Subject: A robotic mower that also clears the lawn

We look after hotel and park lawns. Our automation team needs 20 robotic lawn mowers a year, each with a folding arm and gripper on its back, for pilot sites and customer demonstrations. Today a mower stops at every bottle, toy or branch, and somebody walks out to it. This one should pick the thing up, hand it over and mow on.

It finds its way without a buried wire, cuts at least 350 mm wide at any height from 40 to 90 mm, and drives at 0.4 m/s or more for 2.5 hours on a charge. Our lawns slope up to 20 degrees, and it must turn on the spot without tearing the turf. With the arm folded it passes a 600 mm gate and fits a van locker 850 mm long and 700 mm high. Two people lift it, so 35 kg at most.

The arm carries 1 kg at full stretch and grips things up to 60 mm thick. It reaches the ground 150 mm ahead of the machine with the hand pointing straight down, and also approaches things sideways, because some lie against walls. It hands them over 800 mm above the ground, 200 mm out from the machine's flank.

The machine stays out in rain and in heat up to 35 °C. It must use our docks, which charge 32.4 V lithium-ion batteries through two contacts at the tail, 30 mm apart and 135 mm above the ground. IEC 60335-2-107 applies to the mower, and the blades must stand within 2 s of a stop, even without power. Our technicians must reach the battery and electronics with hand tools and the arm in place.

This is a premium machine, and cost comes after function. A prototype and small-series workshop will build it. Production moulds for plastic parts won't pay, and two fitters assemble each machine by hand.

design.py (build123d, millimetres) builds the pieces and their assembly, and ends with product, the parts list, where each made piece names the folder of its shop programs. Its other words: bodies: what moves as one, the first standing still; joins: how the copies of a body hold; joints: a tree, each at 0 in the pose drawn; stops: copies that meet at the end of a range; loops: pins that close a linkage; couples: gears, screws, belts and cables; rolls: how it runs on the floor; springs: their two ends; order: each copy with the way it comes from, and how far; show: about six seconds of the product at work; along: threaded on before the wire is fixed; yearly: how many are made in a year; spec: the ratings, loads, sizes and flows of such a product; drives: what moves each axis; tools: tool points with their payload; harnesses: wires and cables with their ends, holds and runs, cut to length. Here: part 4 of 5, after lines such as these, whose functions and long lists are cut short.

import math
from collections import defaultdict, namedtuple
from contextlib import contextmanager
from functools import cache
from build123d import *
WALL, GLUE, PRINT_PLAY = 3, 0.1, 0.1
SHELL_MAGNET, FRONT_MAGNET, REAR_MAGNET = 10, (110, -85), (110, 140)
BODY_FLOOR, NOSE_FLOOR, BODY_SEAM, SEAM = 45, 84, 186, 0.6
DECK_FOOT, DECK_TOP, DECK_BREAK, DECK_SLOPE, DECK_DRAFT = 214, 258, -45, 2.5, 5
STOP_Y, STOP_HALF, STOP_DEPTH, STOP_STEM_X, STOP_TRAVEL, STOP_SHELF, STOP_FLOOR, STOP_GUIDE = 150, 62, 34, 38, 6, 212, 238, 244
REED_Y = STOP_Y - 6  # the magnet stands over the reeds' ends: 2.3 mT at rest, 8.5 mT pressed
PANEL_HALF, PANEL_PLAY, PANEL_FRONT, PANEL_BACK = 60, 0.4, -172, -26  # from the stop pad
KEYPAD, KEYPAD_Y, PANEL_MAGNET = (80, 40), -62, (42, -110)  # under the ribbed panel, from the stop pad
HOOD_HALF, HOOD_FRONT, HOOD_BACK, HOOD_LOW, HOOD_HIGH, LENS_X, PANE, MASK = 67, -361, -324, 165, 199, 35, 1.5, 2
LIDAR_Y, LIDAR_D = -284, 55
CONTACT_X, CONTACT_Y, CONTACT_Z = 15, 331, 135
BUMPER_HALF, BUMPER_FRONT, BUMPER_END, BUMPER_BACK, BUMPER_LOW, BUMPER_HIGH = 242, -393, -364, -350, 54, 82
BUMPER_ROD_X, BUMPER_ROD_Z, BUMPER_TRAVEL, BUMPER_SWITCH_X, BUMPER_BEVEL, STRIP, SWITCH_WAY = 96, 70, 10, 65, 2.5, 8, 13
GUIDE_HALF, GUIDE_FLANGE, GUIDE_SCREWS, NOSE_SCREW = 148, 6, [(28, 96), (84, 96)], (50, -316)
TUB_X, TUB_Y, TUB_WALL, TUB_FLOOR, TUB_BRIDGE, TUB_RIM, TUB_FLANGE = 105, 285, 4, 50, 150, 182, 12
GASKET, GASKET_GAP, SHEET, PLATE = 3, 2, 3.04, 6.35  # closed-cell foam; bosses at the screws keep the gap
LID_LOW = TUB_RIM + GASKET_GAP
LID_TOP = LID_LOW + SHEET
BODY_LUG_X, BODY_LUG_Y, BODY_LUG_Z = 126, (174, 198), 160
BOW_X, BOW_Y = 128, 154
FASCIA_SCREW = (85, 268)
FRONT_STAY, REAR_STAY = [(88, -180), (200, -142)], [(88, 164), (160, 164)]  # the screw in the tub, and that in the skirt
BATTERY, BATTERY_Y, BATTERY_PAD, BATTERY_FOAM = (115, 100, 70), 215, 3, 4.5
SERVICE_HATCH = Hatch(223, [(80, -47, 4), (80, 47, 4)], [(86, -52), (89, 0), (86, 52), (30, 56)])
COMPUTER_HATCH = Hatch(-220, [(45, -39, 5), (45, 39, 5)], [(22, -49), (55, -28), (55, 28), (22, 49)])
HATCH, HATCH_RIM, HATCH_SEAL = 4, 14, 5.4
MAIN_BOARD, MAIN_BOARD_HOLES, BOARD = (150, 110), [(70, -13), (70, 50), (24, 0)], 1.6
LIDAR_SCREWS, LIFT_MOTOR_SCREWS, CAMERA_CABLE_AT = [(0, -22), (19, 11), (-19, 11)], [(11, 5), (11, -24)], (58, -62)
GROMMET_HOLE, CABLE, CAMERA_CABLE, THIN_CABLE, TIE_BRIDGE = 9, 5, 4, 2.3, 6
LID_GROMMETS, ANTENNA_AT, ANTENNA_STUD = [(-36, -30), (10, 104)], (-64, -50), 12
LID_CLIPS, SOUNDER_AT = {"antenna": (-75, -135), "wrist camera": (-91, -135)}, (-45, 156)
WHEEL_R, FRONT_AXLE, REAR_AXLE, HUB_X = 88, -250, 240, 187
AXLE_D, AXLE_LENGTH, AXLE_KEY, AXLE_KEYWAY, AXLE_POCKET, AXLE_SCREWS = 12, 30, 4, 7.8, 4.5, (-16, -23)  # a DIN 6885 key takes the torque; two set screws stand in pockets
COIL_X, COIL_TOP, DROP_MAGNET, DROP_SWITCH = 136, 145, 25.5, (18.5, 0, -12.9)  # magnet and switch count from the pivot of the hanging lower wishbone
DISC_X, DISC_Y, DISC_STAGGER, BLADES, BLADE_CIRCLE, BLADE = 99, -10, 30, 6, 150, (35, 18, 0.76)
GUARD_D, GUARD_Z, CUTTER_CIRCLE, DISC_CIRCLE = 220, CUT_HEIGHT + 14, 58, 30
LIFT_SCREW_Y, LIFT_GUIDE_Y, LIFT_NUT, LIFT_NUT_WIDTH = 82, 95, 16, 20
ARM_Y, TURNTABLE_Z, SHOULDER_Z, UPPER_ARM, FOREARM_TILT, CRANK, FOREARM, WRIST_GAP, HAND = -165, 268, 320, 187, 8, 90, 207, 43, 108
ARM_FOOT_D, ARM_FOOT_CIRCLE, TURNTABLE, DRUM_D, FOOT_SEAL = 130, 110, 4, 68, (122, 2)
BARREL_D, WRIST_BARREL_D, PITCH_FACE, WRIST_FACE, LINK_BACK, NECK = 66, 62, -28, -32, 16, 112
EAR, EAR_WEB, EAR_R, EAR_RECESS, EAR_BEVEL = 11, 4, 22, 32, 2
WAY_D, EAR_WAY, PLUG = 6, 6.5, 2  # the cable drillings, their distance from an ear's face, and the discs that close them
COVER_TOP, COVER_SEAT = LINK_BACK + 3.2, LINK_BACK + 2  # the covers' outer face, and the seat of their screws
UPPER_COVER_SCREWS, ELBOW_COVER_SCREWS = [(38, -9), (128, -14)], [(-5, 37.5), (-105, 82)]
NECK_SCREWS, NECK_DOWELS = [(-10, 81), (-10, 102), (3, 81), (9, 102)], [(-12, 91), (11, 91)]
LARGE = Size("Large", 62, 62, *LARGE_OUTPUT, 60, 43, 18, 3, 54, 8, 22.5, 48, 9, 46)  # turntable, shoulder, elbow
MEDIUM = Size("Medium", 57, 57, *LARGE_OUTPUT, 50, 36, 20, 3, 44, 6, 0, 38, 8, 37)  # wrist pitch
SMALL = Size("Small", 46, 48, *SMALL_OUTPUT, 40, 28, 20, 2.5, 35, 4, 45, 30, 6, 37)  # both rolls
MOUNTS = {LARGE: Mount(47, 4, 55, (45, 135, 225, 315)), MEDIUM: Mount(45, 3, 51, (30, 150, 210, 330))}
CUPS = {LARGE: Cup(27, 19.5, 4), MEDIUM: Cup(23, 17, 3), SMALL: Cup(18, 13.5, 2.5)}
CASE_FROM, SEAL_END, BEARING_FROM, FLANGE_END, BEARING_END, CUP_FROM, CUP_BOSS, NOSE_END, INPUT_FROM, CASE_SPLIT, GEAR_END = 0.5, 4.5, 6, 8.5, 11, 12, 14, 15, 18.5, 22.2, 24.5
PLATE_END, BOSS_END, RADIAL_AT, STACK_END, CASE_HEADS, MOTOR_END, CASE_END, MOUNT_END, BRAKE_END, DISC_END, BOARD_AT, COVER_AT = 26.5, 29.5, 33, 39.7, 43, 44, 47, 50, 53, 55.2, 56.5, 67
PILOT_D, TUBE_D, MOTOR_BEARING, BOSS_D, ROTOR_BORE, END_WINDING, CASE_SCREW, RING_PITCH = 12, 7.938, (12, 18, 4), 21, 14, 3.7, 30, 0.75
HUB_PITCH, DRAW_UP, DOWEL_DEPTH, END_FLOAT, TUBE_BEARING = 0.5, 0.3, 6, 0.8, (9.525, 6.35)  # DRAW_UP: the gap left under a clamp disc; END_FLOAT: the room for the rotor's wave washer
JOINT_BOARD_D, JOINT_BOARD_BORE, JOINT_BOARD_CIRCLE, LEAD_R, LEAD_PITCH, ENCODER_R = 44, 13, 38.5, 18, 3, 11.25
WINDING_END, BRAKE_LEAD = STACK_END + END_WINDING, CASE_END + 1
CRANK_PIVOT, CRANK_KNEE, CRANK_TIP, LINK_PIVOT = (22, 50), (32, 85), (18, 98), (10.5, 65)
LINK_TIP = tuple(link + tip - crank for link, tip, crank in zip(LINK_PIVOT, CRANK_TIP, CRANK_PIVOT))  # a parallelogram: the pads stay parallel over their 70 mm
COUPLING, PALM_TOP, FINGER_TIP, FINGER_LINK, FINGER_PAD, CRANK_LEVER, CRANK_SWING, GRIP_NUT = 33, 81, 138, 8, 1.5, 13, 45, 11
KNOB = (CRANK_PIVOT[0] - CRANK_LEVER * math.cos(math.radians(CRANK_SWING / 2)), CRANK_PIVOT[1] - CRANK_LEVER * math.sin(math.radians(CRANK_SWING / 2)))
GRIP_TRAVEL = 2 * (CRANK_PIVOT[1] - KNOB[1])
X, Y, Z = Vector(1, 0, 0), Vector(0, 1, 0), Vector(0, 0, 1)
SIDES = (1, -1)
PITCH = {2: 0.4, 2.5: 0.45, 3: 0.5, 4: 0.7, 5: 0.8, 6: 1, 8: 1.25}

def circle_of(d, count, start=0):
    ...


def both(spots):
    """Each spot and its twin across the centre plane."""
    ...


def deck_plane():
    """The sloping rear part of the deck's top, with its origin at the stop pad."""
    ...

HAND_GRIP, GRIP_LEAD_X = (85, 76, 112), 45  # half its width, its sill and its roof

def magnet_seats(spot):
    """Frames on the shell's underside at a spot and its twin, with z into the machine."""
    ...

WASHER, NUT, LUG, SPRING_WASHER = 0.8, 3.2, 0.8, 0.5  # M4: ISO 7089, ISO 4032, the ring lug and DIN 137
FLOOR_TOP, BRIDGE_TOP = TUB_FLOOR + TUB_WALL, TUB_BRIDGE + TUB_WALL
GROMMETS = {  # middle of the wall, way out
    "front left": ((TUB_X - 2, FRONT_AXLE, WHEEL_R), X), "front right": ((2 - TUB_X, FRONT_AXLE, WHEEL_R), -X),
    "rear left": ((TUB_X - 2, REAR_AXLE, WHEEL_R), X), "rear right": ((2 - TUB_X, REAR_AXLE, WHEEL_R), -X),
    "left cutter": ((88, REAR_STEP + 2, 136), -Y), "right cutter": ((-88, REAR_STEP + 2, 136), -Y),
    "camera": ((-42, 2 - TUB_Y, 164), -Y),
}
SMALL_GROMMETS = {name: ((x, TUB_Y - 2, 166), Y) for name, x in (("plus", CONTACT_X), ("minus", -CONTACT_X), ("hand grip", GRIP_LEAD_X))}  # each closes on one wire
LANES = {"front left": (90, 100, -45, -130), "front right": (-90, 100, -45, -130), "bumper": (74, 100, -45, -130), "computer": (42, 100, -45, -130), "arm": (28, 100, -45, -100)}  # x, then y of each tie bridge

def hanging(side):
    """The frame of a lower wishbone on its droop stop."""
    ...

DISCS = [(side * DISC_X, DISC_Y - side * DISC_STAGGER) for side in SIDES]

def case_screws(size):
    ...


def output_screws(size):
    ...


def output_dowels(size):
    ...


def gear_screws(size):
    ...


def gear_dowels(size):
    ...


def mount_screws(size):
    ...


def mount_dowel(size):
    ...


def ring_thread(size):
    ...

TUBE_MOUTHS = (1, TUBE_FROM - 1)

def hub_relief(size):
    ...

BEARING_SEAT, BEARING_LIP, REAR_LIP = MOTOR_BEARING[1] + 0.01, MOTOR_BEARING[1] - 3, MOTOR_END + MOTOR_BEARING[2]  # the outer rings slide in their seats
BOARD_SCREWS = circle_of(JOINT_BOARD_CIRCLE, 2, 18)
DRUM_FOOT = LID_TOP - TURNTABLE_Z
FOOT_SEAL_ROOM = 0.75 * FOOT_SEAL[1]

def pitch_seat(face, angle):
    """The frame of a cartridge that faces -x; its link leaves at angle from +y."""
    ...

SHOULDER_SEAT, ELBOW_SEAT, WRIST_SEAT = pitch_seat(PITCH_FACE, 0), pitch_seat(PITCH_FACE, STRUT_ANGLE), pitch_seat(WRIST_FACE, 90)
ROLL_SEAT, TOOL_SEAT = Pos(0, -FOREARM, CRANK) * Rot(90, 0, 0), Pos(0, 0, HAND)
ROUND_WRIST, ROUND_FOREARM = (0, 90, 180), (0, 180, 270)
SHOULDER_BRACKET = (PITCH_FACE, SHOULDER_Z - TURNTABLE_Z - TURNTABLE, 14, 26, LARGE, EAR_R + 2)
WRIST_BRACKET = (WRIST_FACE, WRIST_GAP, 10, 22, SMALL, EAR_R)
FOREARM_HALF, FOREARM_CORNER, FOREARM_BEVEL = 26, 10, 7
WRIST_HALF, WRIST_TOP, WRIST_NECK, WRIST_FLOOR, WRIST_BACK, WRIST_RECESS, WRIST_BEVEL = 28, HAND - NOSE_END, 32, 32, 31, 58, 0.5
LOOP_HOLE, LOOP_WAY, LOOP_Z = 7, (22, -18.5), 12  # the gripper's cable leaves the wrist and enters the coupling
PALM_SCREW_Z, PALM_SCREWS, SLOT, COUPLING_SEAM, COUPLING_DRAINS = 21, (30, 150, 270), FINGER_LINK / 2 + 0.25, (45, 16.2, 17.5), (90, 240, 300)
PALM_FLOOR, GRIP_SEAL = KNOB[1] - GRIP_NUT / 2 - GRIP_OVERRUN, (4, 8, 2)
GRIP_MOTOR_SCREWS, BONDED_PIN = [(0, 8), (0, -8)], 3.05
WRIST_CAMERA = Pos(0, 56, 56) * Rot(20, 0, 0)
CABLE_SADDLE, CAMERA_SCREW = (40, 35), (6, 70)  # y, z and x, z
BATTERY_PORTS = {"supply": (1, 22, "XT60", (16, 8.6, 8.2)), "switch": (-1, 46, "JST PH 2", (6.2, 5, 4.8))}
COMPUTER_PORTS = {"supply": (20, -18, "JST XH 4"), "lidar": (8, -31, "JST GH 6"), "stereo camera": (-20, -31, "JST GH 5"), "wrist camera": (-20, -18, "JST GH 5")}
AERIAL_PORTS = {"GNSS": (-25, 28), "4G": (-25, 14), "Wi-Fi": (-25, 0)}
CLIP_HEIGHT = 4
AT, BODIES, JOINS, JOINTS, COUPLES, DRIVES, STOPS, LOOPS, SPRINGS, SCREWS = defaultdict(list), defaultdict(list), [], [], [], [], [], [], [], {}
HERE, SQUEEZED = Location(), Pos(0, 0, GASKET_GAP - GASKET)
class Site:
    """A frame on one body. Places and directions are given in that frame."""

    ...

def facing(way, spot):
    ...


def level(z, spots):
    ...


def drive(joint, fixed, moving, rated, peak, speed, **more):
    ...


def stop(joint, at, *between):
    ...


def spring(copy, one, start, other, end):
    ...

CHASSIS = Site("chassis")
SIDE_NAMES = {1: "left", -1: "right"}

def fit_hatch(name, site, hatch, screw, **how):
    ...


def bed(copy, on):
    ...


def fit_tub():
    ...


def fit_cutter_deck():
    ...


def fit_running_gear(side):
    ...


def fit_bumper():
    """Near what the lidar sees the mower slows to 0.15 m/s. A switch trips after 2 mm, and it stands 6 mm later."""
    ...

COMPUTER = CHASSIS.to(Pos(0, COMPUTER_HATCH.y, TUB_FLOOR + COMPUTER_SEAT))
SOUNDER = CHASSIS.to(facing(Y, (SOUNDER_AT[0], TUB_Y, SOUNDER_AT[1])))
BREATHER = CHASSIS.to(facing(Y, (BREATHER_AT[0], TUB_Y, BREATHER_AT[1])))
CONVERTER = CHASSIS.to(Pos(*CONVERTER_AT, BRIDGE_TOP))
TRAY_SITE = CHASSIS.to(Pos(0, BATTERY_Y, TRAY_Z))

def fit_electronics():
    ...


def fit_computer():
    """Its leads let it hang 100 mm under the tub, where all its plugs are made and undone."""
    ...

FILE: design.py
STEREO = CHASSIS.to(Pos(0, HOOD_BACK - WALL, (HOOD_LOW + HOOD_HIGH) / 2))
GRIP_SWITCH = CHASSIS.to(Pos(0, 320.5, HAND_GRIP[2] - 2))
PANEL, KEYS = CHASSIS.to(deck_plane() * Pos(0, 0, PANEL_PLAY)), CHASSIS.to(deck_plane() * Pos(0, KEYPAD_Y, -WALL - GLUE))


def fit_covers():
    for side in SIDES:
        CHASSIS.put(f"{SIDE_NAMES[side].capitalize()} skirt", way=Z, travel=240)
    with CHASSIS.aside("nose", Z, path=[[0, 0, 12], [0, -20, 0], [0, 0, 200]]):
        CHASSIS.put("Nose")
        with CHASSIS.aside("camera", Z, 40):
            hood = CHASSIS.put("Camera hood")
            bed(STEREO.put("Stereo camera", way=-Y, travel=40), hood)
            STEREO.screws("ISO7380", 3, 8, Y, both([(22, WALL, 0)]))
            for piece, depth in (("Camera pane", PANE + MASK), ("Camera window", MASK)):
                STEREO.put(piece, Pos(0, HOOD_FRONT + depth - HOOD_BACK + WALL) * Rot(90, 0, 0), -Y, 10, "glue", hood)
        CHASSIS.screws("TAPPING", 3.5, 13, -Z, level(HOOD_LOW - 4, both([(58, -334)])))
    CHASSIS.screws("TAPPING", 3.5, 13, Z, level(NOSE_FLOOR + 5, both([NOSE_SCREW])))
    with CHASSIS.aside("rear fascia", Y, 200):
        fascia = CHASSIS.put("Rear fascia")
        GRIP_SWITCH.put("Grip switch", way=Y, travel=40, join="glue", to=fascia)  # a hand that lifts the tail presses it
        CHASSIS.put("Charging contact", [Pos(side * CONTACT_X, CONTACT_Y, CONTACT_Z) * Rot(-90, 0, 0) for side in SIDES], Y, 25)
        y = CONTACT_Y - WALL
        for piece, high in (("Washer", WASHER), ("Nut", NUT + LUG), ("Spring washer", SPRING_WASHER), ("Nut", NUT)):
            CHASSIS.put(piece, [facing(-Y, (side * CONTACT_X, y, CONTACT_Z)) for side in SIDES], -Y, 15)
            y -= high
    CHASSIS.screws("TAPPING", 3.5, 16, -Z, level(BODY_LUG_Z - 7, both([(BODY_LUG_X, side * y) for y in BODY_LUG_Y for side in SIDES])))
    CHASSIS.screws("TAPPING", 3.5, 13, -Z, level(BODY_FLOOR, both([FASCIA_SCREW])))
    for piece, screws in (("Front stay", FRONT_STAY), ("Rear stay", REAR_STAY)):
        (x0, y0), (x1, y1) = screws
        CHASSIS.put(piece, [Location(Plane((side * x0, y0, TUB_FLOOR - SHEET), x_dir=(side * (x1 - x0), y1 - y0, 0), z_dir=Z)) for side in SIDES], -Z, 20)
        CHASSIS.screws("TAPPING", 3.5, 13, -Z, level(TUB_FLOOR - SHEET, both(screws)))
    button = Site("stop pad")
    with CHASSIS.aside("deck", Z, 160):
        rear = CHASSIS.put("Rear bow")
        for side in SIDES:
            foot = (side * STOP_STEM_X, STOP_Y, STOP_SHELF)
            spring(CHASSIS.put("Stop spring", Pos(foot), Z), CHASSIS, foot, button, (*foot[:2], STOP_FLOOR))
        red = button.put("Stop pad", way=Z)
        button.put("Magnet", Pos(0, STOP_Y, LID_TOP + STOP_TRAVEL + 0.2), -Z, 10, "glue", red)
        deck = CHASSIS.put("Deck", way=Z, join="glue", to=rear)
        front = CHASSIS.put("Front bow", way=-Z, join="glue", to=deck)
        holders = [CHASSIS.put("Shell magnet", Location(seat.offset(3)), -seat.z_dir, 12, "glue", on) for on, spot in ((front, FRONT_MAGNET), (rear, REAR_MAGNET)) for seat in magnet_seats(spot)]
        KEYS.put("Keypad", way=-Z, travel=20, join="glue", to=deck)
        catches = PANEL.put("Magnet", [Pos(spot) for spot in level(-WALL - GLUE, both([PANEL_MAGNET]))], Z, 10, "glue", deck)
        CHASSIS.put("Bright ring", Pos(0, ARM_Y, DECK_TOP + GLUE), Z, 20, "glue", deck)
        CHASSIS.put("Deck socket", Pos(*CAMERA_CABLE_AT, DECK_TOP + GLUE), Z, 20, "glue", deck)
    CHASSIS.screws("TAPPING", 3.5, 13, -Z, level(LID_LOW, both([(BOW_X, BOW_Y), (BOW_X, -BOW_Y)])))
    opening = CHASSIS.to(Pos(0, SERVICE_HATCH.y, LID_TOP))  # over the main board, its fuses and its plugs
    tilt = {"at": opening.point(0, SERVICE_HATCH.opening[0][1] - HATCH_RIM, GASKET_GAP + HATCH), "axis": X, "angle": 11}
    fit_hatch("Service", opening, SERVICE_HATCH, ("ISO7380", 3, 10), turn=tilt, path=[[0, 0, 2], [0, 35, 0], [0, 0, 80]])
    with PANEL.aside("ribbed panel", Z, 20):
        panel = PANEL.put("Ribbed panel")
        magnets = PANEL.put("Panel magnet", [Pos(spot) for spot in both([PANEL_MAGNET])], -Z, 10, "glue", panel)
        JOINS.extend([magnet, catch, "magnet"] for magnet, catch in zip(magnets, catches))
    with CHASSIS.aside("shell", Z, 160):  # in service it lifts off over the raised arm
        shell = CHASSIS.put("Shell")
        CHASSIS.put("Lidar collar", way=Z, join="glue", to=shell)
        for seat, holder in zip(magnet_seats(FRONT_MAGNET) + magnet_seats(REAR_MAGNET), holders):
            JOINS.append([CHASSIS.put("Shell magnet", Location(seat), seat.z_dir, 12, "glue", shell), holder, "magnet"])
    button.joint("stop pad", CHASSIS, -Z, (0, STOP_Y, STOP_SHELF), "slide", range=[0, STOP_TRAVEL])
    stop("stop pad", 0, red, deck)
    stop("stop pad", STOP_TRAVEL, red, "Lid-1")


# A joint's rating is the lesser of 70% of its motor's torque through the gearing and the reducer's own.
# A strain wave set is rated at 2000 rpm in; for the same life it bears the cube root of the speed ratio more or less.
CARTRIDGES = {}  # joint: the case's site, its board, its stator, its brake, its size

def fit_cartridge(name, size, case, output, link, rating, carried=False):
    """Builds a joint drive on the bench, slides it into its link and gives its flange. carried: the case turns with the joint, and the output stands."""
    rotor, brake = case.to(body=f"{name} rotor"), "Large brake" if size is LARGE else "Small brake"

    def bearing(piece, depth, inner, way):
        case.put(f"{piece} outer ring", Pos(0, 0, -depth), way, 30)
        return inner.put(f"{piece} inner ring", Pos(0, 0, -depth))

    with case.aside(f"{name} cartridge", Z):
        housing = case.put(f"{size.name} motor housing")
        if size in MOUNTS:
            case.put("Short dowel", facing(-Z, (*mount_dowel(size)[0], 8 - MOUNT_END)), -Z, 10, "press", housing)
        case.put("Wave washer", way=Z, travel=30)
        journal = bearing("Motor bearing", REAR_LIP - END_FLOAT, rotor, Z)
        stator = case.put(f"{size.name} stator", HERE, Z, 30, "glue", housing)
        with case.aside(rotor.body, Z, 40):
            shaft = rotor.put("Rotor shaft", join="press", to=journal)
            rotor.put("Tube bearing", HERE, -Z, 10, "press", shaft)
            magnets = rotor.put(f"{size.name} rotor", HERE, Z, 30, "glue", shaft)
            JOINS.append([bearing("Motor bearing", BOSS_END, rotor, Z), shaft, "press"])
        case.put(f"{size.name} motor plate", way=Z, travel=20)
        gear_ring, gear_input = case.put(f"{size.name} circular spline", way=Z, travel=20), rotor.put(f"{size.name} wave generator", join="glue", to=shaft)
        bed(case.put(f"{size.name} bearing housing", way=Z, travel=30), link)
        case.screws("ISO4762", size.case_screw, CASE_SCREW, -Z, level(-CASE_HEADS, case_screws(size)))
        with case.aside(f"{name} output", Z, 40):
            flange = output.put(f"{size.name} output flange")
            output.put("Long dowel" if name == "turntable" else f"{size.output} dowel", [Pos(spot) for spot in level(-DOWEL_DEPTH, output_dowels(size))], Z, 20, "press", flange)
            output.put("Short dowel", [Pos(spot) for spot in level(-CUP_BOSS, gear_dowels(size))], -Z, 10, "press", flange)
            bearing(f"{size.output} bearing", BEARING_END, output, -Z)
            output.put(f"{size.output} clamp disc", HERE, -Z, 20, "glue", flange)
            gear_output = output.put(f"{size.name} flexspline", way=-Z, travel=20)
            output.screws("ISO4762", CUPS[size].screw, 8, -Z, level(-CUP_BOSS, gear_screws(size)))
        case.put(f"{size.output} lip seal", HERE, Z, 10, "press", case.put(f"{size.output} bearing ring", way=Z, travel=20))
        tube = output.put("Cable tube", HERE, -Z, 65, "glue", flange)
        coil = case.put(f"{brake} body", way=-Z, travel=20)
        rotor.put(f"{brake} hub", join="glue", to=shaft)
        with case.aside(f"{name} encoder", -Z, 10):
            hub = output.put("Encoder hub", join="glue", to=tube)
            output.put("Encoder disc", HERE, Z, 10, "glue", hub)
        for end, z, seat in zip((Z, -Z), TUBE_MOUTHS, (flange, hub)):
            output.put("Tube bush", facing(end, (0, 0, z)), end, 6, "glue", seat)
        case.put("Board spacer", [Pos(spot) for spot in BOARD_SCREWS], -Z, 20)
        board = case.put("Joint board", Pos(0, 0, -BOARD_AT) * Rot(0, 180, 0), -Z, 20)
        case.screws("ISO4762", 2, 14, -Z, level(-BOARD_AT - BOARD, BOARD_SCREWS))
    if size in MOUNTS:
        case.screws("ISO4762", MOUNTS[size].screw, 10, -Z, level(-MOUNT_END, mount_screws(size)))
    rotor.joint(rotor.body, case, Z)
    sense = Vector(JOINT_AXES[name]).dot(Vector(case.way(Z))) * (-1 if carried else 1)
    COUPLES.append({"follows": rotor.body, "drive": name, "ratio": round(-100 * sense), "between": [gear_input, gear_ring if carried else gear_output], "unit": True})
    drive(name, stator, magnets, *rating, brake=True)
    CARTRIDGES[name] = (case, board, stator, coil, size)
    return flange


TURRET = Site("turret", Pos(0, ARM_Y, TURNTABLE_Z))
UPPER = Site("upper arm", Pos(0, ARM_Y, SHOULDER_Z))
FORE = UPPER.to(Pos(0, UPPER_ARM) * Rot(FOREARM_TILT, 0, 0), "forearm")
FORK = FORE.to(ROLL_SEAT, "wrist bracket")
WRIST = Site("wrist", Pos(*FORK.point(0, 0, WRIST_GAP)))
TOOL = WRIST.to(TOOL_SEAT, "hand")
ARM_JOINTS = [("turntable", TURRET, CHASSIS, Z, (-150, 150)), ("shoulder", UPPER, TURRET, X, (0, 190)), ("elbow", FORE, UPPER, -X, (0, 170)),
              ("forearm roll", FORK, FORE, Z, (-100, 100)), ("wrist pitch", WRIST, FORK, X, (0, 188)), ("tool roll", TOOL, WRIST, Z, (-150, 150))]
UNFOLD_FIRST = {"elbow": {"after": {"shoulder": 30}}, "forearm roll": {"after": {"elbow": 30}}}  # the controller also opens the elbow as the shoulder swings forward
CLIPS = [FORE.to(Location(Plane((0, -135, CRANK - FOREARM_HALF), x_dir=Y, z_dir=-Z))), FORE.to(Location(Plane((COVER_TOP, -40, CRANK), x_dir=-Y - Z, z_dir=X))),
         *[UPPER.to(Location(Plane((COVER_TOP, y, 0), x_dir=Z, z_dir=X))) for y in (122, 82)]]  # the camera cable runs through each along its y
JOINT_AXES = {name: site.way(axis) for name, site, _, axis, _ in ARM_JOINTS}


def bolt_ear(flange):
    flange.screws("ISO4762", LARGE.screw, 10, Z, level(EAR_WEB, output_screws(LARGE)))


def fit_turntable():
    """Computer, main board and battery each have a hatch. For converter and lift motor the lid lifts off with deck and arm on it: take off the shell, part the lid's leads
    through the computer and service hatches, draw the fascia back 40 mm on the slack of its leads, and take out the rim screws and the four under the posts."""
    for name, site, parent, axis, travel in ARM_JOINTS:
        site.joint(name, parent, axis, range=travel, **UNFOLD_FIRST.get(name, {}))
    drum = TURRET.to(body="chassis")
    with drum.aside("turntable", Z):
        fit_cartridge("turntable", LARGE, drum, TURRET, drum.put("Turntable drum"), (17, 36, 90))
        drum.put("Foot seal", Pos(0, 0, DRUM_FOOT + FOOT_SEAL_ROOM / 2), -Z, 10)
    drum.screws("ISO7380", 6, 16, Z, level(DRUM_FOOT + 6, circle_of(ARM_FOOT_CIRCLE, 6)))


def fit_bracket(piece, site, sizes, on):
    """Bolts an L-bracket down and closes the drillings that open to the weather."""
    face, drop, foot, back, size, _ = sizes
    copy = site.put(piece, way=Z)
    bed(copy, on)
    site.screws("ISO10642", size.screw, 25 if size is LARGE else 16, Z, level(foot - drop, output_screws(size)))
    mouths = [("Pilot plug", Z, (0, 0, foot - drop)), ("Way plug", X, (back, 0, foot / 2 - drop)), ("Way plug", -Z, (face - EAR_WAY, 0, -drop))]
    for plug, way, spot in mouths[:2 if size is LARGE else 3]:  # the turntable plate closes the third
        bed(site.put(plug, facing(way, spot), way, 6), copy)
    return copy


def fit_arm():
    ears = [UPPER.to(SHOULDER_SEAT, "turret"), UPPER.to(Pos(0, UPPER_ARM) * SHOULDER_SEAT), FORK.to(Pos(0, 0, WRIST_GAP) * pitch_seat(WRIST_FACE, 0))]
    plate = TURRET.put("Turntable plate", way=Z)
    bed(plate, "Large output flange-1")
    shoulder = fit_bracket("Shoulder bracket", UPPER.to(body="turret"), SHOULDER_BRACKET, plate)
    with UPPER.aside("upper arm", X):
        upper = UPPER.put("Upper arm")
        bed(fit_cartridge("shoulder", LARGE, UPPER.to(SHOULDER_SEAT), ears[0], upper, (20, 36, 60), carried=True), shoulder)
    bolt_ear(ears[0])
    with FORE.aside("forearm", X):
        strut = FORE.put("Elbow link")
        bed(fit_cartridge("elbow", LARGE, FORE.to(ELBOW_SEAT), ears[1], strut, (17, 36, 90), carried=True), upper)
        FORE.put("Short dowel", [facing(-Y, (x, 4 - NECK, z)) for x, z in NECK_DOWELS], -Y, 10, "press", strut)
        forearm = FORE.put("Forearm", way=-Y)
        bed(forearm, strut)
        FORE.screws("ISO4762", 3, 16, -Y, [(x, -NECK - 10, z) for x, z in NECK_SCREWS])
        roll = fit_cartridge("forearm roll", SMALL, FORE.to(ROLL_SEAT), FORK, forearm, (3.7, 8, 150))
        FORE.to(ROLL_SEAT).radial_screws(2 * FOREARM_HALF, ROUND_FOREARM)
    bolt_ear(ears[1])
    fork = fit_bracket("Wrist bracket", FORK.to(Pos(0, 0, WRIST_GAP)), WRIST_BRACKET, roll)
    with WRIST.aside("wrist", X):
        housing = WRIST.put("Wrist housing")
        bed(WRIST.put("Loop bush", Pos(*LOOP_WAY, WRIST_TOP), Z, 10), housing)
        bed(fit_cartridge("wrist pitch", MEDIUM, WRIST.to(WRIST_SEAT), ears[2], housing, (5, 19, 150), carried=True), fork)
    bolt_ear(ears[2])
    fit_cartridge("tool roll", SMALL, WRIST.to(TOOL_SEAT), TOOL, housing, (3.4, 8, 180))
    WRIST.to(TOOL_SEAT).radial_screws(2 * WRIST_HALF, ROUND_WRIST, ("ISO10642", 3, 10))
    bed(UPPER.put("Way plug", facing(Y, (PITCH_FACE - EAR_WAY, UPPER_ARM + EAR_R - 0.6, 0)), Y, 6), upper)
    for ear, piece, link in zip(ears, ("Ear cap", "Ear cap", "Wrist ear cap"), (shoulder, upper, fork)):
        bed(ear.put(piece, Pos(0, 0, EAR), Z, 10), link)
    bed(WRIST.put("Wrist cap", facing(X, (WRIST_BACK, 0, 0)), X, 10), housing)
    for link, piece, on, spots in ((UPPER, "Upper arm cover", "Upper arm-1", UPPER_COVER_SCREWS), (FORE, "Elbow cover", "Elbow link-1", ELBOW_COVER_SCREWS)):
        bed(link.put(piece, way=X, travel=30), on)
        link.screws("ISO7380", 3, 8, X, [(COVER_SEAT, y, z) for y, z in spots])
    FORE.put("Elbow cowl", way=Z, join="glue", to="Elbow link-1")
    for clip, link in zip(CLIPS, ("Forearm-1", "Elbow cover-1", "Upper arm cover-1", "Upper arm cover-1")):
        clip.put("Cable clip", way=Y if link == "Forearm-1" else Z, travel=40, join="glue", to=link)


def fit_gripper():
    coupling = TOOL.put("Tool coupling", way=Z)
    bed(TOOL.put("Loop bush", facing(-X, (-23, 0, LOOP_Z)), -X, 10), coupling)
    TOOL.screws("ISO4762", 3, 10, Z, level(4, output_screws(SMALL)))
    bed(coupling, "Small output flange-2")
    bed(TOOL.put("Pilot plug", Pos(0, 0, 4), Z, 35), coupling)
    nut, spindle = TOOL.to(Pos(0, 0, KNOB[1]), "grip nut"), TOOL.to(Pos(0, 0, COUPLING), "grip screw")
    nut.joint("gripper", TOOL, Z, kind="slide", range=[0, GRIP_TRAVEL])
    spindle.joint("grip screw", TOOL, Z)
    with TOOL.aside("gripper", Z):
        palm = TOOL.put("Palm")
        TOOL.put("Grip seal", Pos(0, 0, PALM_FLOOR - 1), -Z, 30, "press", palm)
        block = nut.put("Grip nut", way=X, travel=50)
        motor, screw = TOOL.put("Grip motor", Pos(0, 0, COUPLING), -Z, 60), spindle.put("Grip screw")
        bed(motor, palm)
        TOOL.screws("ISO4762", 2, 8, Z, level(COUPLING + 4, GRIP_MOTOR_SCREWS))
        for side in SIDES:
            half = TOOL.to(Rot(0, 0, 90 - 90 * side))
            crank, link, finger = (half.to(body=f"{SIDE_NAMES[side]} {name}") for name in ("finger crank", "finger link", "finger"))
            pivot = lambda spot, y=0: (spot[0], y, spot[1])
            link.put("Finger link", way=Z, travel=20)
            crank.put("Finger crank", way=X, travel=30)
            half.put("Palm pin", [facing(Y * side, pivot(spot, -16 * side)) for spot in (CRANK_PIVOT, LINK_PIVOT)], -Y * side, 34, "glue", palm)
            tip = finger.put("Finger", way=X + Z, travel=30)
            finger.put("Finger pin", [facing(Y * side, pivot(spot, -8 * side)) for spot in (CRANK_TIP, LINK_TIP)], -Y * side, 30, "glue", tip)
            finger.put("Finger pad", facing(X, (0, 0, FINGER_TIP - 8.5)), Z, 20, "glue", tip)
            crank.screws("ISO7380", 3, 10, -Y * side, [pivot(CRANK_KNEE, -side * FINGER_LINK / 2)])
            crank.put("Thin nut", facing(Y * side, pivot(CRANK_KNEE, side * FINGER_LINK / 2)), Y * side, 6)
            crank.joint(crank.body, TOOL, Y, pivot(CRANK_PIVOT))
            link.joint(link.body, TOOL, Y, pivot(LINK_PIVOT))
            finger.joint(finger.body, crank, Y, pivot(CRANK_TIP))
            LOOPS.append({"between": [link.body, finger.body], "at": half.point(pivot(LINK_TIP)), "axis": Y})
            LOOPS.append({"between": [nut.body, crank.body], "type": "slot", "at": half.point(pivot(KNOB)), "axis": Y, "along": X})
    TOOL.radial_screws(46, PALM_SCREWS, ("TAPPING", 2.9, 9.5), -PALM_SCREW_Z)
    TOOL.put("Camera bracket", way=Y, travel=30)
    TOOL.screws("TAPPING", 2.9, 13, Y, [(x, 20, z) for x, z in both([CAMERA_SCREW])])
    camera = TOOL.to(WRIST_CAMERA)
    camera.put("Wrist camera", way=Z, travel=10)
    camera.screws("ISO7380", 3, 8, -Z, both([(10, 0, -3)]))
    COUPLES.append({"follows": "grip screw", "drive": "gripper", "ratio": -360 / PITCH[4], "between": [screw, block]})
    drive("gripper", motor, screw, 250, 500, 6)
    stop("gripper", 0, "Finger pad-1", "Finger pad-2")
    stop("gripper", GRIP_TRAVEL, block, palm)


fit_tub()
fit_cutter_deck()
fit_running_gear(1)
fit_running_gear(-1)
fit_bumper()
fit_electronics()
fit_turntable()
fit_covers()
fit_computer()
fit_arm()
fit_gripper()

# ---- Wiring: but for the camera's and the gripper's loops it runs inside ----
# Rails. VBAT: battery, 32.4 V, 20 A fuse; the keypad's power key works the pack's own output switch. It is charged through the rear contacts, a 5 A fuse and a diode.
#   VDRIVE: VBAT behind two MOSFET stages in series. The stop pad's magnet opens a reed contact in the gate drive of each, which cuts every drive
#     and lets all ten brakes fall. The controller reads the voltage behind each stage, tries them singly at every start, and waits for the start key.
#     With the second stage a relay falls and puts 1.8 ohm across VDRIVE. The cutter motors brake into it as generators: 0.26 s time constant, at rest within 2 s.
#   +24V: converter on VDRIVE, 10 A slow fuse, on doubled wires and contacts, for the arm: 2 A holding the payload, 9 A with all axes at rated torque in a move.
#     The cutters stand while the arm works.
#   COMPUTER: VBAT, 2 A fuse; it feeds the lidar, and both cameras with 5 V 0.4 A. Three coaxial leads reach the antenna.
# CAN runs at 500 kbit/s and is terminated at its two ends, in the computer and in the gripper's driver.
# Hub and cutter motors: built-in drivers and Hall sensors, the hubs with brakes, each on its own 5 A fuse and four-core cable with CAN.
# Lift motor and its encoder: bridge and inputs on the main board, harness "Lift".
# Bumper and wheel-drop switches, harness "Switches", and the hand grip's switch: inputs of the main board. One hanging wheel stops only the blades,
#   and the mower drives on; with both hanging, a hand in the grip or a tilt past 45 degrees, it cuts VDRIVE.
# The sounder, harness "Sounder", and the stereo camera's lamp warn for 2 s before the blades or the arm start, and signal a lift or a fault.
# Arm motors with their Hall sensors, brakes and output encoders: one joint board each, chained with +24V and CAN through the hollow shafts to the gripper's own driver.
#   The chain is plugged with every joint at the middle of its range, so that no wire twists more than 1500 degrees a metre.
FREE_LENGTHS = {
    "Front left": [110, 149, 86, 180, 57.5], "Rear left": [175, 56.5], "Left cutter": [145, 260], "Front right": [110, 149, 86, 180, 57.5], "Rear right": [175, 56.5], "Right cutter": [145, 215],
    "Battery": [140], "Battery switch": [125], "Converter": [84], "Lift": [105], "Charger": [40, 100, 40, 100], "Hand grip": [39, 115], "Switches": [110, 150, 88, 225, 155, 125, 155, 125], "Stop": [160, 30, 30],
    "Computer": [100, 150, 86, 250], "Sounder": [42], "Lidar": [220], "Stereo camera": [215, 47], "Deck socket": [265, 165, 180], "Keypad": [135, 155], "Antenna": [105, 190, 80, 80, 85],
    **{f"{joint.capitalize()} {lead}": [8.5 if lead == "brake" else 15 if "roll" in joint else 13.3] for joint in CARTRIDGES for lead in ("motor", "sensors", "brake")},
    "Arm feed": [100, 150, 57, 170], "Arm tail": [95], "Turret": [365], "Upper arm": [305], "Forearm": [260], "Wrist bracket": [270], "Wrist": [90], "Gripper": [190, 275, 11], "Wrist camera": [215, 315, 165, 200, 40.5, 335],
}
HARNESSES = []
MAIN = "Main board-1"


def socket(board, ref, **more):
    return {"board": board, "ref": ref, **more}


def outlet(site, copy, at, out, row=X, by="lead", **more):
    return {"on": copy, "by": by, "at": site.point(at), "out": site.way(out), "row": site.way(row), **more}


def lane(name, d):
    """The ties along one of the tub's lanes, and the way between them over the joint of its halves."""
    x, *rows = LANES[name]
    holds = {f"tie {k + 1}": {"tie": "Rear tub-1" if y > 0 else "Front tub-1", "at": [x, y, BRIDGE_TOP + TIE_BRIDGE + d / 2], "along": [0, -1, 0]} for k, y in enumerate(rows)}
    return holds, ["tie 1", (x, 0, BRIDGE_TOP + 18), "tie 2", "tie 3"]


def gland(name, hold="grommet"):
    piece, seats = ("Grommet", GROMMETS) if name in GROMMETS else ("Small grommet", SMALL_GROMMETS)
    at, way = seats[name]
    return {hold: {"by": f"{piece}-{list(seats).index(name) + 1}", "at": list(at), "along": list(way)}}


def harness(name, after, ends, runs, holds=None, cover=None, **conductors):
    """Each run lists its ends, holds and leading points; the free lengths come between them."""
    lengths, laid = iter(FREE_LENGTHS[name]), []
    for *stations, last in runs:
        via = [item for station in stations for item in ((station, next(lengths)) if isinstance(station, str) else (list(station),))]
        laid.append({"via": [*via, last], **({"cover": cover} if cover else {})})
    HARNESSES.append({"name": name, "after": after, "ends": ends, "holds": holds or {}, "runs": laid, **conductors})


def straight(*wires):
    """Wires (net, size and colour, amps) from pin to like pin."""
    return [[net, f"a.{pin}", f"b.{pin}", size, amps] for pin, (net, size, amps) in enumerate(wires, 1)]


def bus(rail, amps, pairs=1):
    power = [(rail, "AWG22 red PTFE", amps / pairs), ("GND", "AWG22 black PTFE", amps / pairs)]
    return straight(*power, ("CANH", "AWG26 yellow PTFE", 0.05), *power * (pairs - 1), ("CANL", "AWG26 green PTFE", 0.05))


def usb(d):
    return [{"kind": "USB torsion-rated robot cable", "d": d, "from": "a", "to": "b", "amps": 0.4}]


def signals(d, *nets):
    cores = [[net, str(pin), str(pin), colour, 0.02] for pin, (net, colour) in enumerate(zip(nets, ("white", "brown", "green", "yellow", "grey")), 1)]
    return {"kind": f"{len(nets)}x0.14 cable", "d": d, "from": "a", "to": "b", "cores": cores}


def wire_drive(name, number, after, motor, way, holds, amps):
    cores = [[net, str(pin), str(pin), colour, load] for pin, (net, colour, load) in enumerate(((f"DRIVE{number}", "red", amps), ("GND", "black", amps), ("CANH", "yellow", 0.05), ("CANL", "green", 0.05)), 1)]
    harness(name.capitalize(), after, {"a": socket(MAIN, f"J{number + 2}", fitted_in_place=True, keyed="numbered sleeve"), "b": motor}, [["a", *way, "b"]], {**holds, **gland(name)},
            cables=[{"kind": "4x0.5 twisted pair robot cable", "d": CABLE, "from": "a", "to": "b", "cores": cores}])


def wire_drives():
    for k, (side, hand) in enumerate(SIDE_NAMES.items()):
        mirrored = lambda *spots: [(side * x, y, z) for x, y, z in spots]
        axle = lambda copy, y: outlet(CHASSIS, f"Hub stator-{copy}", (side * (HUB_X + 2 - AXLE_LENGTH), y, WHEEL_R), -X * side, Y)
        ties, along = lane(f"front {hand}", CABLE)
        wire_drive(f"front {hand}", k + 1, MAIN, axle(2 * k + 1, FRONT_AXLE), [*mirrored((62, 158, 175)), *along, *mirrored((86, -180, 152), (74, -232, 112), (82, -249, 90)), "grommet"], ties, 2)
        wire_drive(f"rear {hand}", k + 3, MAIN, axle(2 * k + 2, REAR_AXLE), [*mirrored((72, 258, 174), (86, 270, 150), (76, 262, 108), (84, 242, 89)), "grommet"], {}, 2)
        y = DISCS[k][1]
        motor = outlet(CHASSIS, f"Cutter motor-{k + 1}", (side * (DISC_X + 36), y, GUARD_Z + 22), X * side, Y)
        wire_drive(f"{hand} cutter", k + 5, MAIN, motor, [*mirrored((74, 200, 174), (88, 198, 152), (88, 170, 137)), "grommet", *mirrored((105, 108, 136), (168, y + 50, 118), (170, y + 12, 94))], {}, 3)


def wire_chassis():
    def pack(name, **more):
        side, z, by, _ = BATTERY_PORTS[name]
        return outlet(CHASSIS, "Battery-1", (side * BATTERY[0] / 2, BATTERY_Y, FLOOR_TOP + z), X * side, Y, by, **more)

    harness("Battery switch", MAIN, {"a": socket(MAIN, "J16"), "b": pack("switch", after="@battery")}, [["a", (-72, 218, 166), (-86, 218, 148), (-82, 216, 108), "b"]], cover="twisted",
            wires=straight(("WAKE", "AWG26 white", 0.01), ("WAKE_RETURN", "AWG26 brown", 0.01)))
    harness("Battery", MAIN, {"a": socket(MAIN, "J1"), "b": pack("supply", exit=[0, 0, 1], after="@battery")}, [["a", (76, 218, 179), (89, 220, 160), (82, 216, 120), "b"]],
            wires=straight(("GND", "AWG14 black silicone", 17), ("BATTERY", "AWG14 red silicone", 17)))
    harness("Converter", MAIN, {"a": socket(MAIN, "J9"), "b": outlet(CONVERTER, "Converter-1", (0, 35, 12), Y)}, [["a", (-38, 168, 173), (-48, 138, 167), "b"]],
            wires=straight(("ARM_IN", "AWG18 red silicone", 7.5), ("GND", "AWG18 black silicone", 7.5), ("GND", "AWG18 black silicone", 9), ("ARM_OUT", "AWG18 orange silicone", 9)))
    harness("Lift", MAIN, {"a": socket(MAIN, "J12"), "b": outlet(CHASSIS, "Lift motor-1", (-8, LIFT_SCREW_Y + 12, 166), Y)}, [["a", (-14, 160, 165), "b"]], cover="sleeve",
            wires=straight(("LIFT_UP", "AWG22 red", 0.5), ("LIFT_DOWN", "AWG22 white", 0.5), *[(net, f"AWG26 {colour}", 0.02) for net, colour in (("+3V3", "blue"), ("GND", "black"), ("LIFT_A", "yellow"), ("LIFT_B", "green"))]))
    lugs = {pole: outlet(CHASSIS, f"Charging contact-{k + 1}", (side * CONTACT_X, CONTACT_Y - WALL - WASHER - NUT, CONTACT_Z), Z, -Y, "ring M4", fitted_in_place=True) for k, (pole, side) in enumerate(zip(("plus", "minus"), SIDES))}
    harness("Charger", MAIN, {"a": socket(MAIN, "J2", fitted_in_place=True), **lugs}, [["a", (side * 10, 264, 165), f"{pole} grommet", (side * 20, 300, 176), (side * 33, 311, 174), (side * 22, 321, 159), pole] for pole, side in zip(lugs, SIDES)],
            {**gland("plus", "plus grommet"), **gland("minus", "minus grommet")}, wires=[["DOCK", "a.1", "plus.1", "AWG18 red silicone", 4], ["GND", "a.2", "minus.1", "AWG18 black silicone", 4]])
    harness("Hand grip", "@rear fascia", {"a": socket(MAIN, "J17", fitted_in_place=True), "b": outlet(GRIP_SWITCH, "Grip switch-1", (GRIP_LEAD_X, 0, 0), -Y)},
            [["a", (GRIP_LEAD_X, 264, 163), "grommet", (GRIP_LEAD_X, 303, 152), (GRIP_LEAD_X, 301, 122), "b"]], gland("hand grip"), cables=[signals(THIN_CABLE, "GRIP", "GND")])
    ties, along = lane("bumper", 3.8)
    drops = {side: CHASSIS.to(hanging(side) * Pos(DROP_SWITCH)) for side in SIDES}
    halls = {f"{hand} wheel": outlet(drops[side], f"Hall switch-{k + 1}", (-10, 0, 0), -X, Y * side) for k, (side, hand) in enumerate(SIDE_NAMES.items())}
    halls |= {f"{hand} bumper": outlet(CHASSIS, f"Bumper Hall switch-{k + 1}", (side * BUMPER_SWITCH_X, BUMPER_BACK + BUMPER_TRAVEL + 21, BUMPER_ROD_Z), Y) for k, (side, hand) in enumerate(SIDE_NAMES.items())}
    branches = [run for side, hand in SIDE_NAMES.items() for run in (["fork", (side * 30, -274, 69), (side * 70, -256, 69), drops[side].point(-40, 0, 0), f"{hand} wheel"],
                                                                     ["fork", (side * 26, -270, 76), (side * 58, -268, 71), (side * BUMPER_SWITCH_X, -284, BUMPER_ROD_Z), f"{hand} bumper"])]
    harness("Switches", MAIN, {"a": socket(MAIN, "J13", fitted_in_place=True), **halls}, [["a", (42, 158, 163), *along, (72, -185, 150), (40, -200, 160), (26, -262, 135), "fork"], *branches],
            {**ties, "fork": {"at": [0, -270, 98], "along": [0, 0, -1]}}, "twisted",
            wires=[[net, f"a.{2 * k + pin}", f"{hall}.{pin}", f"AWG26 {colour}", 0.02] for k, (hall, signal) in enumerate(zip(halls, ("DROP_L", "DROP_R", "BUMP_L", "BUMP_R"))) for pin, net, colour in ((1, signal, "white"), (2, "+12V", "brown"))])
    reeds = {hand: outlet(CHASSIS, f"Reed switch-{k + 1}", (side * 4.5, REED_Y + 10, LID_LOW - 3), Y) for k, (side, hand) in enumerate(SIDE_NAMES.items())}
    harness("Stop", MAIN, {"a": socket(MAIN, "J14"), **reeds}, [["a", (-15, 258, 172), (28, 240, 172), (18, 205, 174), "fork"], *[["fork", hand] for hand in reeds]],
            {"fork": {"at": [0, 182, 178], "along": [0, -1, 0]}},
            wires=[[f"{net}_{stage}", f"a.{2 * k + pin}", f"{hand}.{pin}", f"AWG26 {colour}", 0.01] for k, (hand, stage) in enumerate(zip(reeds, "AB")) for pin, net, colour in ((1, "RUN", "white"), (2, "GO", "brown"))])
    port = lambda name, **more: outlet(COMPUTER, "Computer-1", (*COMPUTER_PORTS[name][:2], 26), Z, by=COMPUTER_PORTS[name][2], **more)
    ties, along = lane("computer", 2.6)
    harness("Computer", MAIN, {"a": socket(MAIN, "J11"), "b": port("supply")}, [["a", (24, 158, 162), *along, (44, -180, 158), (62, -192, 120), (52, -196, 88), (38, -208, 112), (28, -228, 124), (20, -238, 105), "b"]], ties, "twisted", wires=bus("COMPUTER", 1))
    harness("Sounder", MAIN, {"a": socket(MAIN, "J18"), "b": outlet(SOUNDER, "Sounder-1", (0, 0, -10), -Z)}, [["a", "b"]], cover="twisted", wires=straight(("+12V", "AWG26 red", 0.02), ("SOUNDER", "AWG26 black", 0.02)))
    on_lid = f"Cable clip-{len(LID_CLIPS)}"  # these leads are laid on the bench, and hang down through the computer's opening when the lid goes on
    harness("Lidar", on_lid, {"a": port("lidar"), "b": outlet(CHASSIS, "Lidar-1", (0, LIDAR_Y + 16, LID_TOP), -Z)}, [["a", (16, -252, 106), (55, -254, 106), (82, -258, 128), (58, -263, 152), (14, -267, 158), "b"]],
            cables=[{"kind": "Ethernet and power cable", "d": 4, "from": "a", "to": "b", "amps": 0.2}])
    harness("Stereo camera", "@nose", {"a": port("stereo camera", fitted_in_place=True, keyed="white sleeve"), "b": outlet(STEREO, "Stereo camera-1", (-42, 0, -8), Y)},
            [["a", (-28, -254, 108), (-58, -260, 112), (-78, -252, 134), (-60, -240, 158), (-44, -258, 164), "grommet", "b"]], gland("camera"), cables=usb(CABLE))
    through_lid = lambda k: {"grommet": {"by": f"Lid grommet-{k + 1}", "at": [*LID_GROMMETS[k], LID_LOW + SHEET / 2], "along": [0, 0, 1]}}
    under_lid = lambda name: {"clip": {"by": f"Cable clip-{list(LID_CLIPS).index(name) + 1}", "at": [*LID_CLIPS[name], LID_LOW - CLIP_HEIGHT], "along": [0, -1, 0]}}
    x, y = LID_GROMMETS[0]
    harness("Deck socket", on_lid, {"a": port("wrist camera", fitted_in_place=True, keyed="black sleeve"), "b": outlet(CHASSIS, "Deck socket-1", (*CAMERA_CABLE_AT, DECK_TOP + GLUE - 12), -Z, by="JST GH 5")},
            [["a", (-14, -238, 110), (10, -236, 140), (-4, -226, 168), (-50, -202, 168), (-84, -175, 174), "clip", (-91, -85, 176), (-80, -40, 168), (x - 20, y + 2, 162), "grommet", (x + 18, y + 16, 222), (25, y + 20, 215), (50, y - 14, 212), "b"]],
            {**under_lid("wrist camera"), **through_lid(0)}, cables=usb(CAMERA_CABLE))
    harness("Keypad", "@deck", {"a": socket(MAIN, "J15", fitted_in_place=True), "b": outlet(KEYS, "Keypad-1", (-25, -10, -7), -Z)},
            [["a", (-5, 182, 172), (6, 140, 169), (10, 118, 167), "grommet", (12, 88, 216), (4, 56, 204), (-20, 58, 204), "b"]], through_lid(1), cables=[signals(CAMERA_CABLE, "WAKE", "WAKE_RETURN", "KEYS", "LAMP", "GND")])
    jacks = {name: outlet(COMPUTER, "Computer-1", (*spot, 28), Z, by="SMA", keyed="labelled sleeve") for name, spot in AERIAL_PORTS.items()}
    harness("Antenna", on_lid, {"a": outlet(CHASSIS, "Antenna-1", (*ANTENNA_AT, LID_TOP - 10), -Z), **jacks},
            [["a", (-66, -68, 160), (-74, -104, 174), "clip", (-72, -168, 166), (-84, -188, 130), (-78, -194, 90), (-56, -196, 88), "fork"], *[["fork", (-38, COMPUTER_HATCH.y + 12 + y / 2, 134), name] for name, (_, y) in AERIAL_PORTS.items()]],
            {**under_lid("antenna"), "fork": {"at": [-52, -196, 112], "along": [0, 0, 1]}}, cables=[{"kind": "coax", "d": 1.8, "from": "a", "to": name, "amps": 0.02} for name in jacks])

def wire_arm():
    case = {name: cartridge[0] for name, cartridge in CARTRIDGES.items()}
    spots = lambda site, *local: [site.point(spot) for spot in local]
    boards = {name: cartridge[1] for name, cartridge in CARTRIDGES.items()}
    link_end, tube_end = (lambda name, ref=ref, **more: socket(boards[name], ref, fitted_in_place=True, keyed="like nets", **more) for ref in ("J1", "J2"))
    tube = lambda name: spots(case[name], (-9.5, 11, -61.8), (-4.5, 15, -62.6), (0, 7, -63.5), (0, 0, -56), (0, 0, 0))
    foot = lambda site, z: spots(site, (-7, 0, z), (-26, 0, z))

    def chain(name, after, a, way, b, amps, holds=None, cover="twisted"):
        harness(name, after, {"a": a, "b": b}, [["a", *way, "b"]], holds, cover, wires=bus("+24V", amps, pairs=2))

    for name, (site, board, stator, coil, size) in CARTRIDGES.items():
        down, root = {"out": site.way(Z)}, min(LEAD_R, size.motor_d / 2 - 2.5)
        winding = lambda side: outlet(site, stator, (0, side * root, -WINDING_END), Vector(0, side * (LEAD_R - root), -5), -X)
        harness(f"{name.capitalize()} motor", board, {"a": socket(board, "J3", **down), "b": winding(1)}, [["a", "b"]],
                wires=straight(*[(phase, f"AWG{22 if size is LARGE else 26} {colour} PTFE", 4.6 if size is LARGE else 2.5) for phase, colour in zip("WVU", ("blue", "green", "yellow"))]))
        harness(f"{name.capitalize()} sensors", board, {"a": socket(board, "J5", **down), "b": winding(-1)}, [["a", "b"]],
                wires=straight(*[(net, f"AWG30 {colour} PTFE", 0.02) for net, colour in (("+5V", "red"), ("GND", "black"), ("HALL_U", "yellow"), ("HALL_V", "green"), ("HALL_W", "blue"))]))
        harness(f"{name.capitalize()} brake", board, {"a": socket(board, "J4", **down), "b": outlet(site, coil, (-LEAD_R, 0, -BRAKE_LEAD), -Z, Y)}, [["a", "b"]],
                wires=straight(("+24V", "AWG26 red PTFE", 0.17), ("BRAKE", "AWG26 black PTFE", 0.17)))
    ties, along = lane("arm", 3.1)
    way = PITCH_FACE - EAR_WAY
    parting = lambda out, mate, **more: {"by": "Nano-Fit 2x3", "at": [8, -186, 122], "out": [0, 0, out], "row": [1, 0, 0], "mates": mate, **more}  # within reach through the computer's opening
    chain("Arm feed", MAIN, socket(MAIN, "J10"), [(12, 160, 164), *along, (28, -160, 160), (32, -178, 140), (30, -182, 104), (18, -185, 96)], parting(-1, "Arm tail.a"), 9, ties)
    chain("Arm tail", boards["turntable"], parting(1, "Arm feed.b", after="@turntable"), [(4, -184, 160), (4, -182, 178), (12, -181, 200)], link_end("turntable"), 9)
    bight = spots(case["turntable"], (-11, 13, -64), (-12, 18, -84), (-12, 14, -104), (-5, 7, -111), (0, 0, -100), (0, 0, -56), (0, 0, 0))  # it hangs on down the axis, for the turntable's wider turn
    chain("Turret", boards["turntable"], tube_end("turntable"), [*bight, *foot(TURRET, TURNTABLE + SHOULDER_BRACKET[2] / 2), *spots(UPPER, (way, 0, -32), (way, 0, -6)), *tube("shoulder")[::-1]], tube_end("shoulder", after="@upper arm"), 7)
    chain("Upper arm", "@forearm", link_end("shoulder"), [*spots(UPPER, (33, 14, -9), (30, 38, 3), (10, 62, 5), (-8, 122, 2), (-21, 143, 0), (way + 1, 151, 0), (way, UPPER_ARM - 6, 0)), *tube("elbow")[::-1]], tube_end("elbow"), 5.2)
    chain("Forearm", "Forearm-1", link_end("elbow"), [*spots(case["elbow"], (9, -14, -61), (-4, -38, -58)), *spots(FORE, (6, -28, 62), (2, -50, 92), (0, -100, CRANK + 2), (0, -124, CRANK + 2), (-10, -132, 86), (4, -135, 74), (11, -144, 77))], link_end("forearm roll"), 3.2)
    way = WRIST_FACE - EAR_WAY
    chain("Wrist bracket", boards["forearm roll"], tube_end("forearm roll"), [*tube("forearm roll"), *foot(FORK, WRIST_BRACKET[2] / 2), *spots(FORK, (way, 0, 12), (way, 0, WRIST_GAP - 6)), *tube("wrist pitch")[::-1]], tube_end("wrist pitch", after="@wrist"), 2.4)
    chain("Wrist", "@wrist", link_end("wrist pitch"), spots(WRIST, (29.5, 10, 14), (27, 6, 24.5), (20, 3, 27), (16, 3, 34), (6, -2, 36), (3, -13, 41), (10, -14, 46)), link_end("tool roll"), 1.4)
    inside = spots(WRIST, (-10, 13, 45), (-2, 12, 38), (13, -2, 36), (20, -3, 27), (27, -7, 24.5), (33, -17, 13), (28, -24, 5), (23, -22, 12), (*LOOP_WAY, 22))
    loop = spots(WRIST, (24, -21, 112), (38, -24, 115), (49, -37, 95), (41, -52, 71), (13, -60, 59), (-24, -60, 61), (-48, -50, 77), (-47, -27, 102), (-35, -3, HAND + LOOP_Z))
    bushes = {"bush 1": {"by": "Loop bush-1", "at": WRIST.point(*LOOP_WAY, WRIST_TOP - 1), "along": WRIST.way(Z)},
              "bush 2": {"by": "Loop bush-2", "at": TOOL.point(-22, 0, LOOP_Z), "along": TOOL.way(X), "after": "@gripper"}}  # the wires are drawn back through it, then potted in both
    chain("Gripper", boards["tool roll"], tube_end("tool roll"), [*inside, "bush 1", *loop, "bush 2"], outlet(TOOL, "Grip motor-1", (-11, 0, LOOP_Z), -X, Y), 0.6, bushes, "spiral")

    camera, saddle = TOOL.to(WRIST_CAMERA), TOOL.point(0, *CABLE_SADDLE)
    holds = {f"clip {k + 1}": {"by": f"Cable clip-{len(LID_CLIPS) + k + 1}", "at": clip.point(0, 0, CLIP_HEIGHT), "along": clip.way(Y)} for k, clip in enumerate(CLIPS)}
    run = ["a", *spots(TOOL, (72, 50, 62), (107, 46, 47), (120, 46, 28), (102, 44, 16), (70, 42, 22)), "saddle", (-52, -187, 511), (-77, -170, 480), (-84, -155, 438), (-72, -140, 396), (-40, -124, 365), "clip 1", (40, -110, 368), (32, -62, 410), "clip 2",
           (44, 18, 368), (56, 26, 334), (44, -8, 319), "clip 3", "clip 4", (50, -125, 316), (122, -150, 272), (165, -100, 245), (120, -62, 258), "b"]
    harness("Wrist camera", "Wrist camera-1", {"a": outlet(camera, "Wrist camera-1", (21, 0, 10), X, Y, "USB-C"), "b": outlet(CHASSIS, "Deck socket-1", (CAMERA_CABLE_AT[0] + 7.5, CAMERA_CABLE_AT[1], DECK_TOP + 6), X, Y, "USB-C")},
            [run], {"saddle": {"tie": "Camera bracket-1", "at": saddle, "along": [-1, 0, 0]}, **holds}, cables=usb(CAMERA_CABLE))  # both plugs seal in their sockets


wire_drives()
wire_chassis()
wire_arm()

ALU, SHEET_ALU, STAINLESS, TURNED_STEEL, SPRING_WIRE = "aluminium 6061-T6", "aluminium 5052-H32", "stainless steel 304", "stainless steel 303", "stainless spring steel 301"
SILVER, GREY, BLACK, ANODISED, RED = "#d9dadc paint", "#45484d paint", "#26272a plastic", "#2b2d31 anodised", "#d8202f anodised"
MADE = {
    ("ASA", SILVER): ["Shell"],
    ("ASA", "#111114 plastic"): ["Deck"],
    ("ASA", GREY): ["Nose", "Left skirt", "Right skirt", "Rear fascia"],
    ("ASA", "#26272a paint"): ["Front tub", "Rear tub", "Battery hatch", "Service hatch"],
    ("ASA", BLACK): ["Front bow", "Rear bow", "Bumper"],
    ("PA12", BLACK): ["Ribbed panel", "Bumper guide", "Omni core", "Roller carrier", "Front wheel cover", "Rear wheel cover", "Rear rim", "Side guard", "Deck hanger", "Cutter disc",
                      "Ear cap", "Wrist ear cap", "Wrist cap", "Upper arm cover", "Elbow cover", "Palm", "Finger", "Camera bracket"],
    ("PA12", SILVER): ["Elbow cowl"],
    ("PA12", "#26272a paint"): ["Camera hood"],
    ("PA12", "#e8485a paint"): ["Stop pad"],
    ("resin", "chrome"): ["Lidar collar"],  # a mirror lacquer
    ("acrylic", "#0c0d0e plastic"): ["Camera window"],
    ("acrylic", "clear"): ["Camera pane"],
    ("acetal (POM)", BLACK): ["Roller sleeve", "Lift nut"],
    ("rubber EPDM", "#808285 rubber"): ["Roller"],
    ("rubber EPDM", "#55575c rubber"): ["Tyre"],
    ("rubber EPDM", "#e5284b rubber"): ["Buffer strip"],
    ("rubber EPDM", "black rubber"): ["Finger pad"],
    ("foam", "black foam"): ["Lid gasket", "Battery gasket", "Service gasket", "Computer gasket", "Battery pad"],
    (ALU, "chrome"): ["Bright ring"],
    (ALU, RED): ["Wishbone"],
    (ALU, "#d9dadc anodised"): ["Forearm"],
    (ALU, ANODISED): ["Knuckle", "Axle bracket", "Turntable drum", "Turntable plate", "Shoulder bracket", "Upper arm", "Elbow link", "Wrist bracket", "Wrist housing", "Tool coupling", "Finger crank", "Finger link",
                      "Large bearing housing", "Medium bearing housing", "Small bearing housing", "Large bearing ring", "Small bearing ring", "Computer hatch"],
    (ALU, "aluminium"): ["Arm plate", "Long post", "Short post", "Cutter hub", "Large motor housing", "Medium motor housing", "Small motor housing", "Large motor plate", "Medium motor plate", "Small motor plate"],
    ("aluminium 7075-T6", "aluminium"): ["Large output flange", "Medium output flange", "Small output flange", "Large clamp disc", "Small clamp disc", "Rotor shaft", "Encoder hub"],
    (SHEET_ALU, "aluminium"): ["Lid", "Board tray", "Front stay", "Rear stay"],
    (SHEET_ALU, ANODISED): ["Cutter guard"],
    (STAINLESS, "stainless steel"): ["Lift link", "Tie link", "Cable tube"],
    (TURNED_STEEL, "stainless steel"): ["Link bar"],
    ("stainless steel 420", "stainless steel"): ["Blade"],
    (SPRING_WIRE, "stainless steel"): ["Wheel spring", "Bumper spring", "Stop spring"],
    ("brass C360", "brass"): ["Grip nut", "Link shaft", "Horn pin"],
    ("brass C360", "nickel"): ["Charging contact"],
    ("FR4", "green"): ["Main board", "Joint board"],
}


def tapped(d, way, depth, spots, male=False):
    return [{"male": male, "d": d, "pitch": PITCH[d], "from": spot, "to": Vector(spot) + way * depth} for spot in spots]


RING_THREADS = {piece: {"threads": [{"male": male, "d": ring_thread(size), "pitch": RING_PITCH, "from": [0, 0, -CASE_FROM], "to": [0, 0, -SEAL_END - RING_PITCH]}]}
                for size in CUPS for piece, male in ((f"{size.name} bearing housing", False), (f"{size.output} bearing ring", True))}
RING_THREADS |= {piece: {"threads": [{"male": male, "d": size.hub, "pitch": HUB_PITCH, "from": [0, 0, -CUP_FROM], "to": [0, 0, hub_relief(size)[1]]}]}
                 for size in CUPS for piece, male in ((f"{size.output} clamp disc", False), (f"{size.name} output flange", True))}
PANEL_STUD = [{"male": True, "d": ANTENNA_STUD, "pitch": 1, "from": [0, 0, 0], "to": [0, 0, -10]}]


def unit(name, finish, *parts):
    """A bought unit: each part is (piece, grams) or (piece, grams, threads)."""
    return {piece: {"bought": name, "finish": finish, "grams": grams, **({"threads": threads[0]} if threads else {})} for piece, grams, *threads in parts}


def rubber(piece, name, grade, grams=1):
    return {piece: {"bought": name, "finish": "black rubber", "material": grade, "grams": grams}}


BOUGHT = {
    **SCREWS,
    **{piece: {"bought": name, "material": STAINLESS, "finish": "stainless steel"} for piece, name in {
        "Nut": "ISO4032 M4", "Lock nut": "ISO7040 M5", "Roller pin": "ISO2338 4x50", "Long dowel": "ISO2338 4x16", "Large dowel": "ISO2338 4x10", "Small dowel": "ISO2338 3x10", "Short dowel": "ISO2338 3x8",
        "Thin nut": "ISO4035 M3", "Washer": "ISO7089 M4", "Spring washer": "DIN137 M4", "E-clip": "DIN6799 4", "Standoff": "STANDOFF M3x8"}.items()},
